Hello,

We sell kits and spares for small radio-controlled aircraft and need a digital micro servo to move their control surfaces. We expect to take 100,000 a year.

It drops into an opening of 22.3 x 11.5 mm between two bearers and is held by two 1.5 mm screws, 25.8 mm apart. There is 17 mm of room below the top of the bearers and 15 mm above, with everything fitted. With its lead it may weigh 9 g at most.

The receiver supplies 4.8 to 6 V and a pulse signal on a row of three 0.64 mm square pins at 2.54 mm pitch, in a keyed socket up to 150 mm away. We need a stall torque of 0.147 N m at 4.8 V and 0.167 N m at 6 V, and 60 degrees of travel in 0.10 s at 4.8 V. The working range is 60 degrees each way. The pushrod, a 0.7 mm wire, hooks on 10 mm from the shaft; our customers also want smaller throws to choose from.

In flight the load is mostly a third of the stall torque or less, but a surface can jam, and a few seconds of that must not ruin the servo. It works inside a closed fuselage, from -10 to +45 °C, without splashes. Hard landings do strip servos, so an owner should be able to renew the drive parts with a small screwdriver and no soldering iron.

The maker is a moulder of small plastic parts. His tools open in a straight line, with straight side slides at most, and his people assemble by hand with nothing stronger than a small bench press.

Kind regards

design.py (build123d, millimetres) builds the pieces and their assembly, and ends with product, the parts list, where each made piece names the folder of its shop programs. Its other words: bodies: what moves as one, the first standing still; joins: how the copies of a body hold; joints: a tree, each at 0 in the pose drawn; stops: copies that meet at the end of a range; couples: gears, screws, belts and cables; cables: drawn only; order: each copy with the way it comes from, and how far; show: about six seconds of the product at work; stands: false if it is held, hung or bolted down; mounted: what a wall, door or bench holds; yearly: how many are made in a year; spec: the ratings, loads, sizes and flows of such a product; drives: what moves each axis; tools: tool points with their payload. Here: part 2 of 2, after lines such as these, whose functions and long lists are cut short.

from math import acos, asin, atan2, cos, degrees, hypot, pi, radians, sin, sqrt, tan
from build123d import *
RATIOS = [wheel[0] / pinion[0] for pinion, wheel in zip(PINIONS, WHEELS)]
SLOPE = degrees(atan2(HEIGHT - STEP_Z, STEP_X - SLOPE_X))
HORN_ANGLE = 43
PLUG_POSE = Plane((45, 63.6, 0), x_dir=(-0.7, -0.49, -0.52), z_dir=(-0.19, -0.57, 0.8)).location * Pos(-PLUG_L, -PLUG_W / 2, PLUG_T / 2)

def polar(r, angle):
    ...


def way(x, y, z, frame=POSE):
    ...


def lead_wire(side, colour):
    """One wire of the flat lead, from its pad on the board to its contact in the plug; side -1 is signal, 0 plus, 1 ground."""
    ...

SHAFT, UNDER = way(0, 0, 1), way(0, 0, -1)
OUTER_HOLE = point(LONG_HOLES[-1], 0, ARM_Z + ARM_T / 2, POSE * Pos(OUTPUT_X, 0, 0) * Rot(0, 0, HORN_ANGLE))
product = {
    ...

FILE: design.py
    "couples": [
        {"follows": "third gear", "drive": "output", "ratio": -RATIOS[3], "between": ["Third gear-1", "Output gear-1"]},
        {"follows": "second gear", "drive": "third gear", "ratio": -RATIOS[2], "between": ["Second gear-1", "Third gear-1"]},
        {"follows": "first gear", "drive": "second gear", "ratio": -RATIOS[1], "between": ["First gear-1", "Second gear-1"]},
        {"follows": "motor", "drive": "first gear", "ratio": -RATIOS[0], "between": ["Motor pinion-1", "First gear-1"]},
    ],
    # The motor gives 1.06 mN m and 20,200 rpm at 4.8 V; through 203 to 1 at 69% that is 0.147 N m and 600 degrees a second.
    # Rated and payload are the stall figures at 4.8 V, and peak that at 6 V with the duty held to 90%; steady work is a third of them
    "drives": [{"joint": "output", "by": ["Motor can-1", "Motor rotor-1"], "rated": 0.147, "peak": 0.167, "speed": 600, "brake": False}],
    "tools": [{"on": "Horn-1", "at": OUTER_HOLE, "payload_kg": 1.5}],
    # Supply: 4.8 to 6 V, 0.7 A stalled, from the receiver on the red and black wires to J1; the white wire brings the pulse through R1 to U1.
    # Logic rail: 3.3 V, 5 mA, from regulator U2 for controller U1 and the potentiometer.
    # Motor: bridge of two complementary MOSFET pairs, Q1 to Q4 (1.7 A), on the supply rail and switched by U1, on the high side through Q5 and Q6;
    # the motor's two terminals are soldered into the board. U1 cuts the duty to a third when the output has stood blocked for two seconds.
    # Potentiometer: three legs soldered into the board, wiper to the converter of U1. No brake and no stop button: pulling the plug stops it.
    "cables": [lead_wire(-1, "white plastic"), lead_wire(0, "#c8102e plastic"), lead_wire(1, "black plastic")],
    "order": [
        {"put": ["Middle case-1"]},
        {"put": ["Motor can-1", "Motor end cap-1", "Motor rotor-1", "Motor pinion-1"], "from": UNDER, "travel": 15},
        {"put": ["Potentiometer-1", "Potentiometer shaft-1"], "from": UNDER, "travel": 20},
        {"put": ["Gear pin-1"], "from": SHAFT, "travel": 10},
        {"put": ["First gear-1"], "from": SHAFT, "travel": 12},
        {"put": ["Second gear-1"], "from": SHAFT, "travel": 12},
        {"put": ["Third gear-1"], "from": SHAFT, "travel": 10},
        {"put": ["Output gear-1"], "from": SHAFT, "travel": 8},
        {"put": ["Gear cover-1"], "from": SHAFT, "travel": 20},
        {"put": ["Cover screw-1"], "from": SHAFT, "travel": 8},
        {"put": ["Board-1"], "from": UNDER, "travel": 5},  # with the lead soldered on; the four pegs lead it
        {"put": ["Bottom cover-1"], "from": UNDER, "travel": 12},
        {"put": ["Side label-1"], "from": way(0, 1, 0), "travel": 5},
        {"put": ["Slope label-1"], "from": way(sin(radians(SLOPE)), 0, cos(radians(SLOPE))), "travel": 5},
        {"put": ["Horn-1"], "from": SHAFT, "travel": 6},
        {"put": ["Horn screw-1"], "from": SHAFT, "travel": 8},
        {"group": "plug", "steps": [{"put": ["Plug housing-1"]},
                                    {"put": [f"Socket contact-{k}" for k in (1, 2, 3)], "from": way(-1, 0, 0, PLUG_POSE), "travel": 15}]},
        {"put": ["@plug"], "from": [0, 0, 1], "travel": 20},
    ],
    "show": [
        {"move": {"output": 60}, "seconds": 1},
        {"move": {"output": -60}, "seconds": 1.4},
        {"move": {"output": 90}, "seconds": 1.4},
        {"move": {"output": -90}, "seconds": 1.4},
        {"move": {"output": 0}, "seconds": 1},
    ],
    "stands": False,
    "mounted": ["Gear cover-1"],  # screwed to the model by its two lugs
    "spec": {"grams": 7.8, "volts": 6,
             "loads": [{"joint": "output", "newton_metres": 0.167},
                       {"on": "Horn-1", "newtons": 16.7, "way": way(*polar(1, HORN_ANGLE + 90), 0), "at": OUTER_HOLE}]},
}
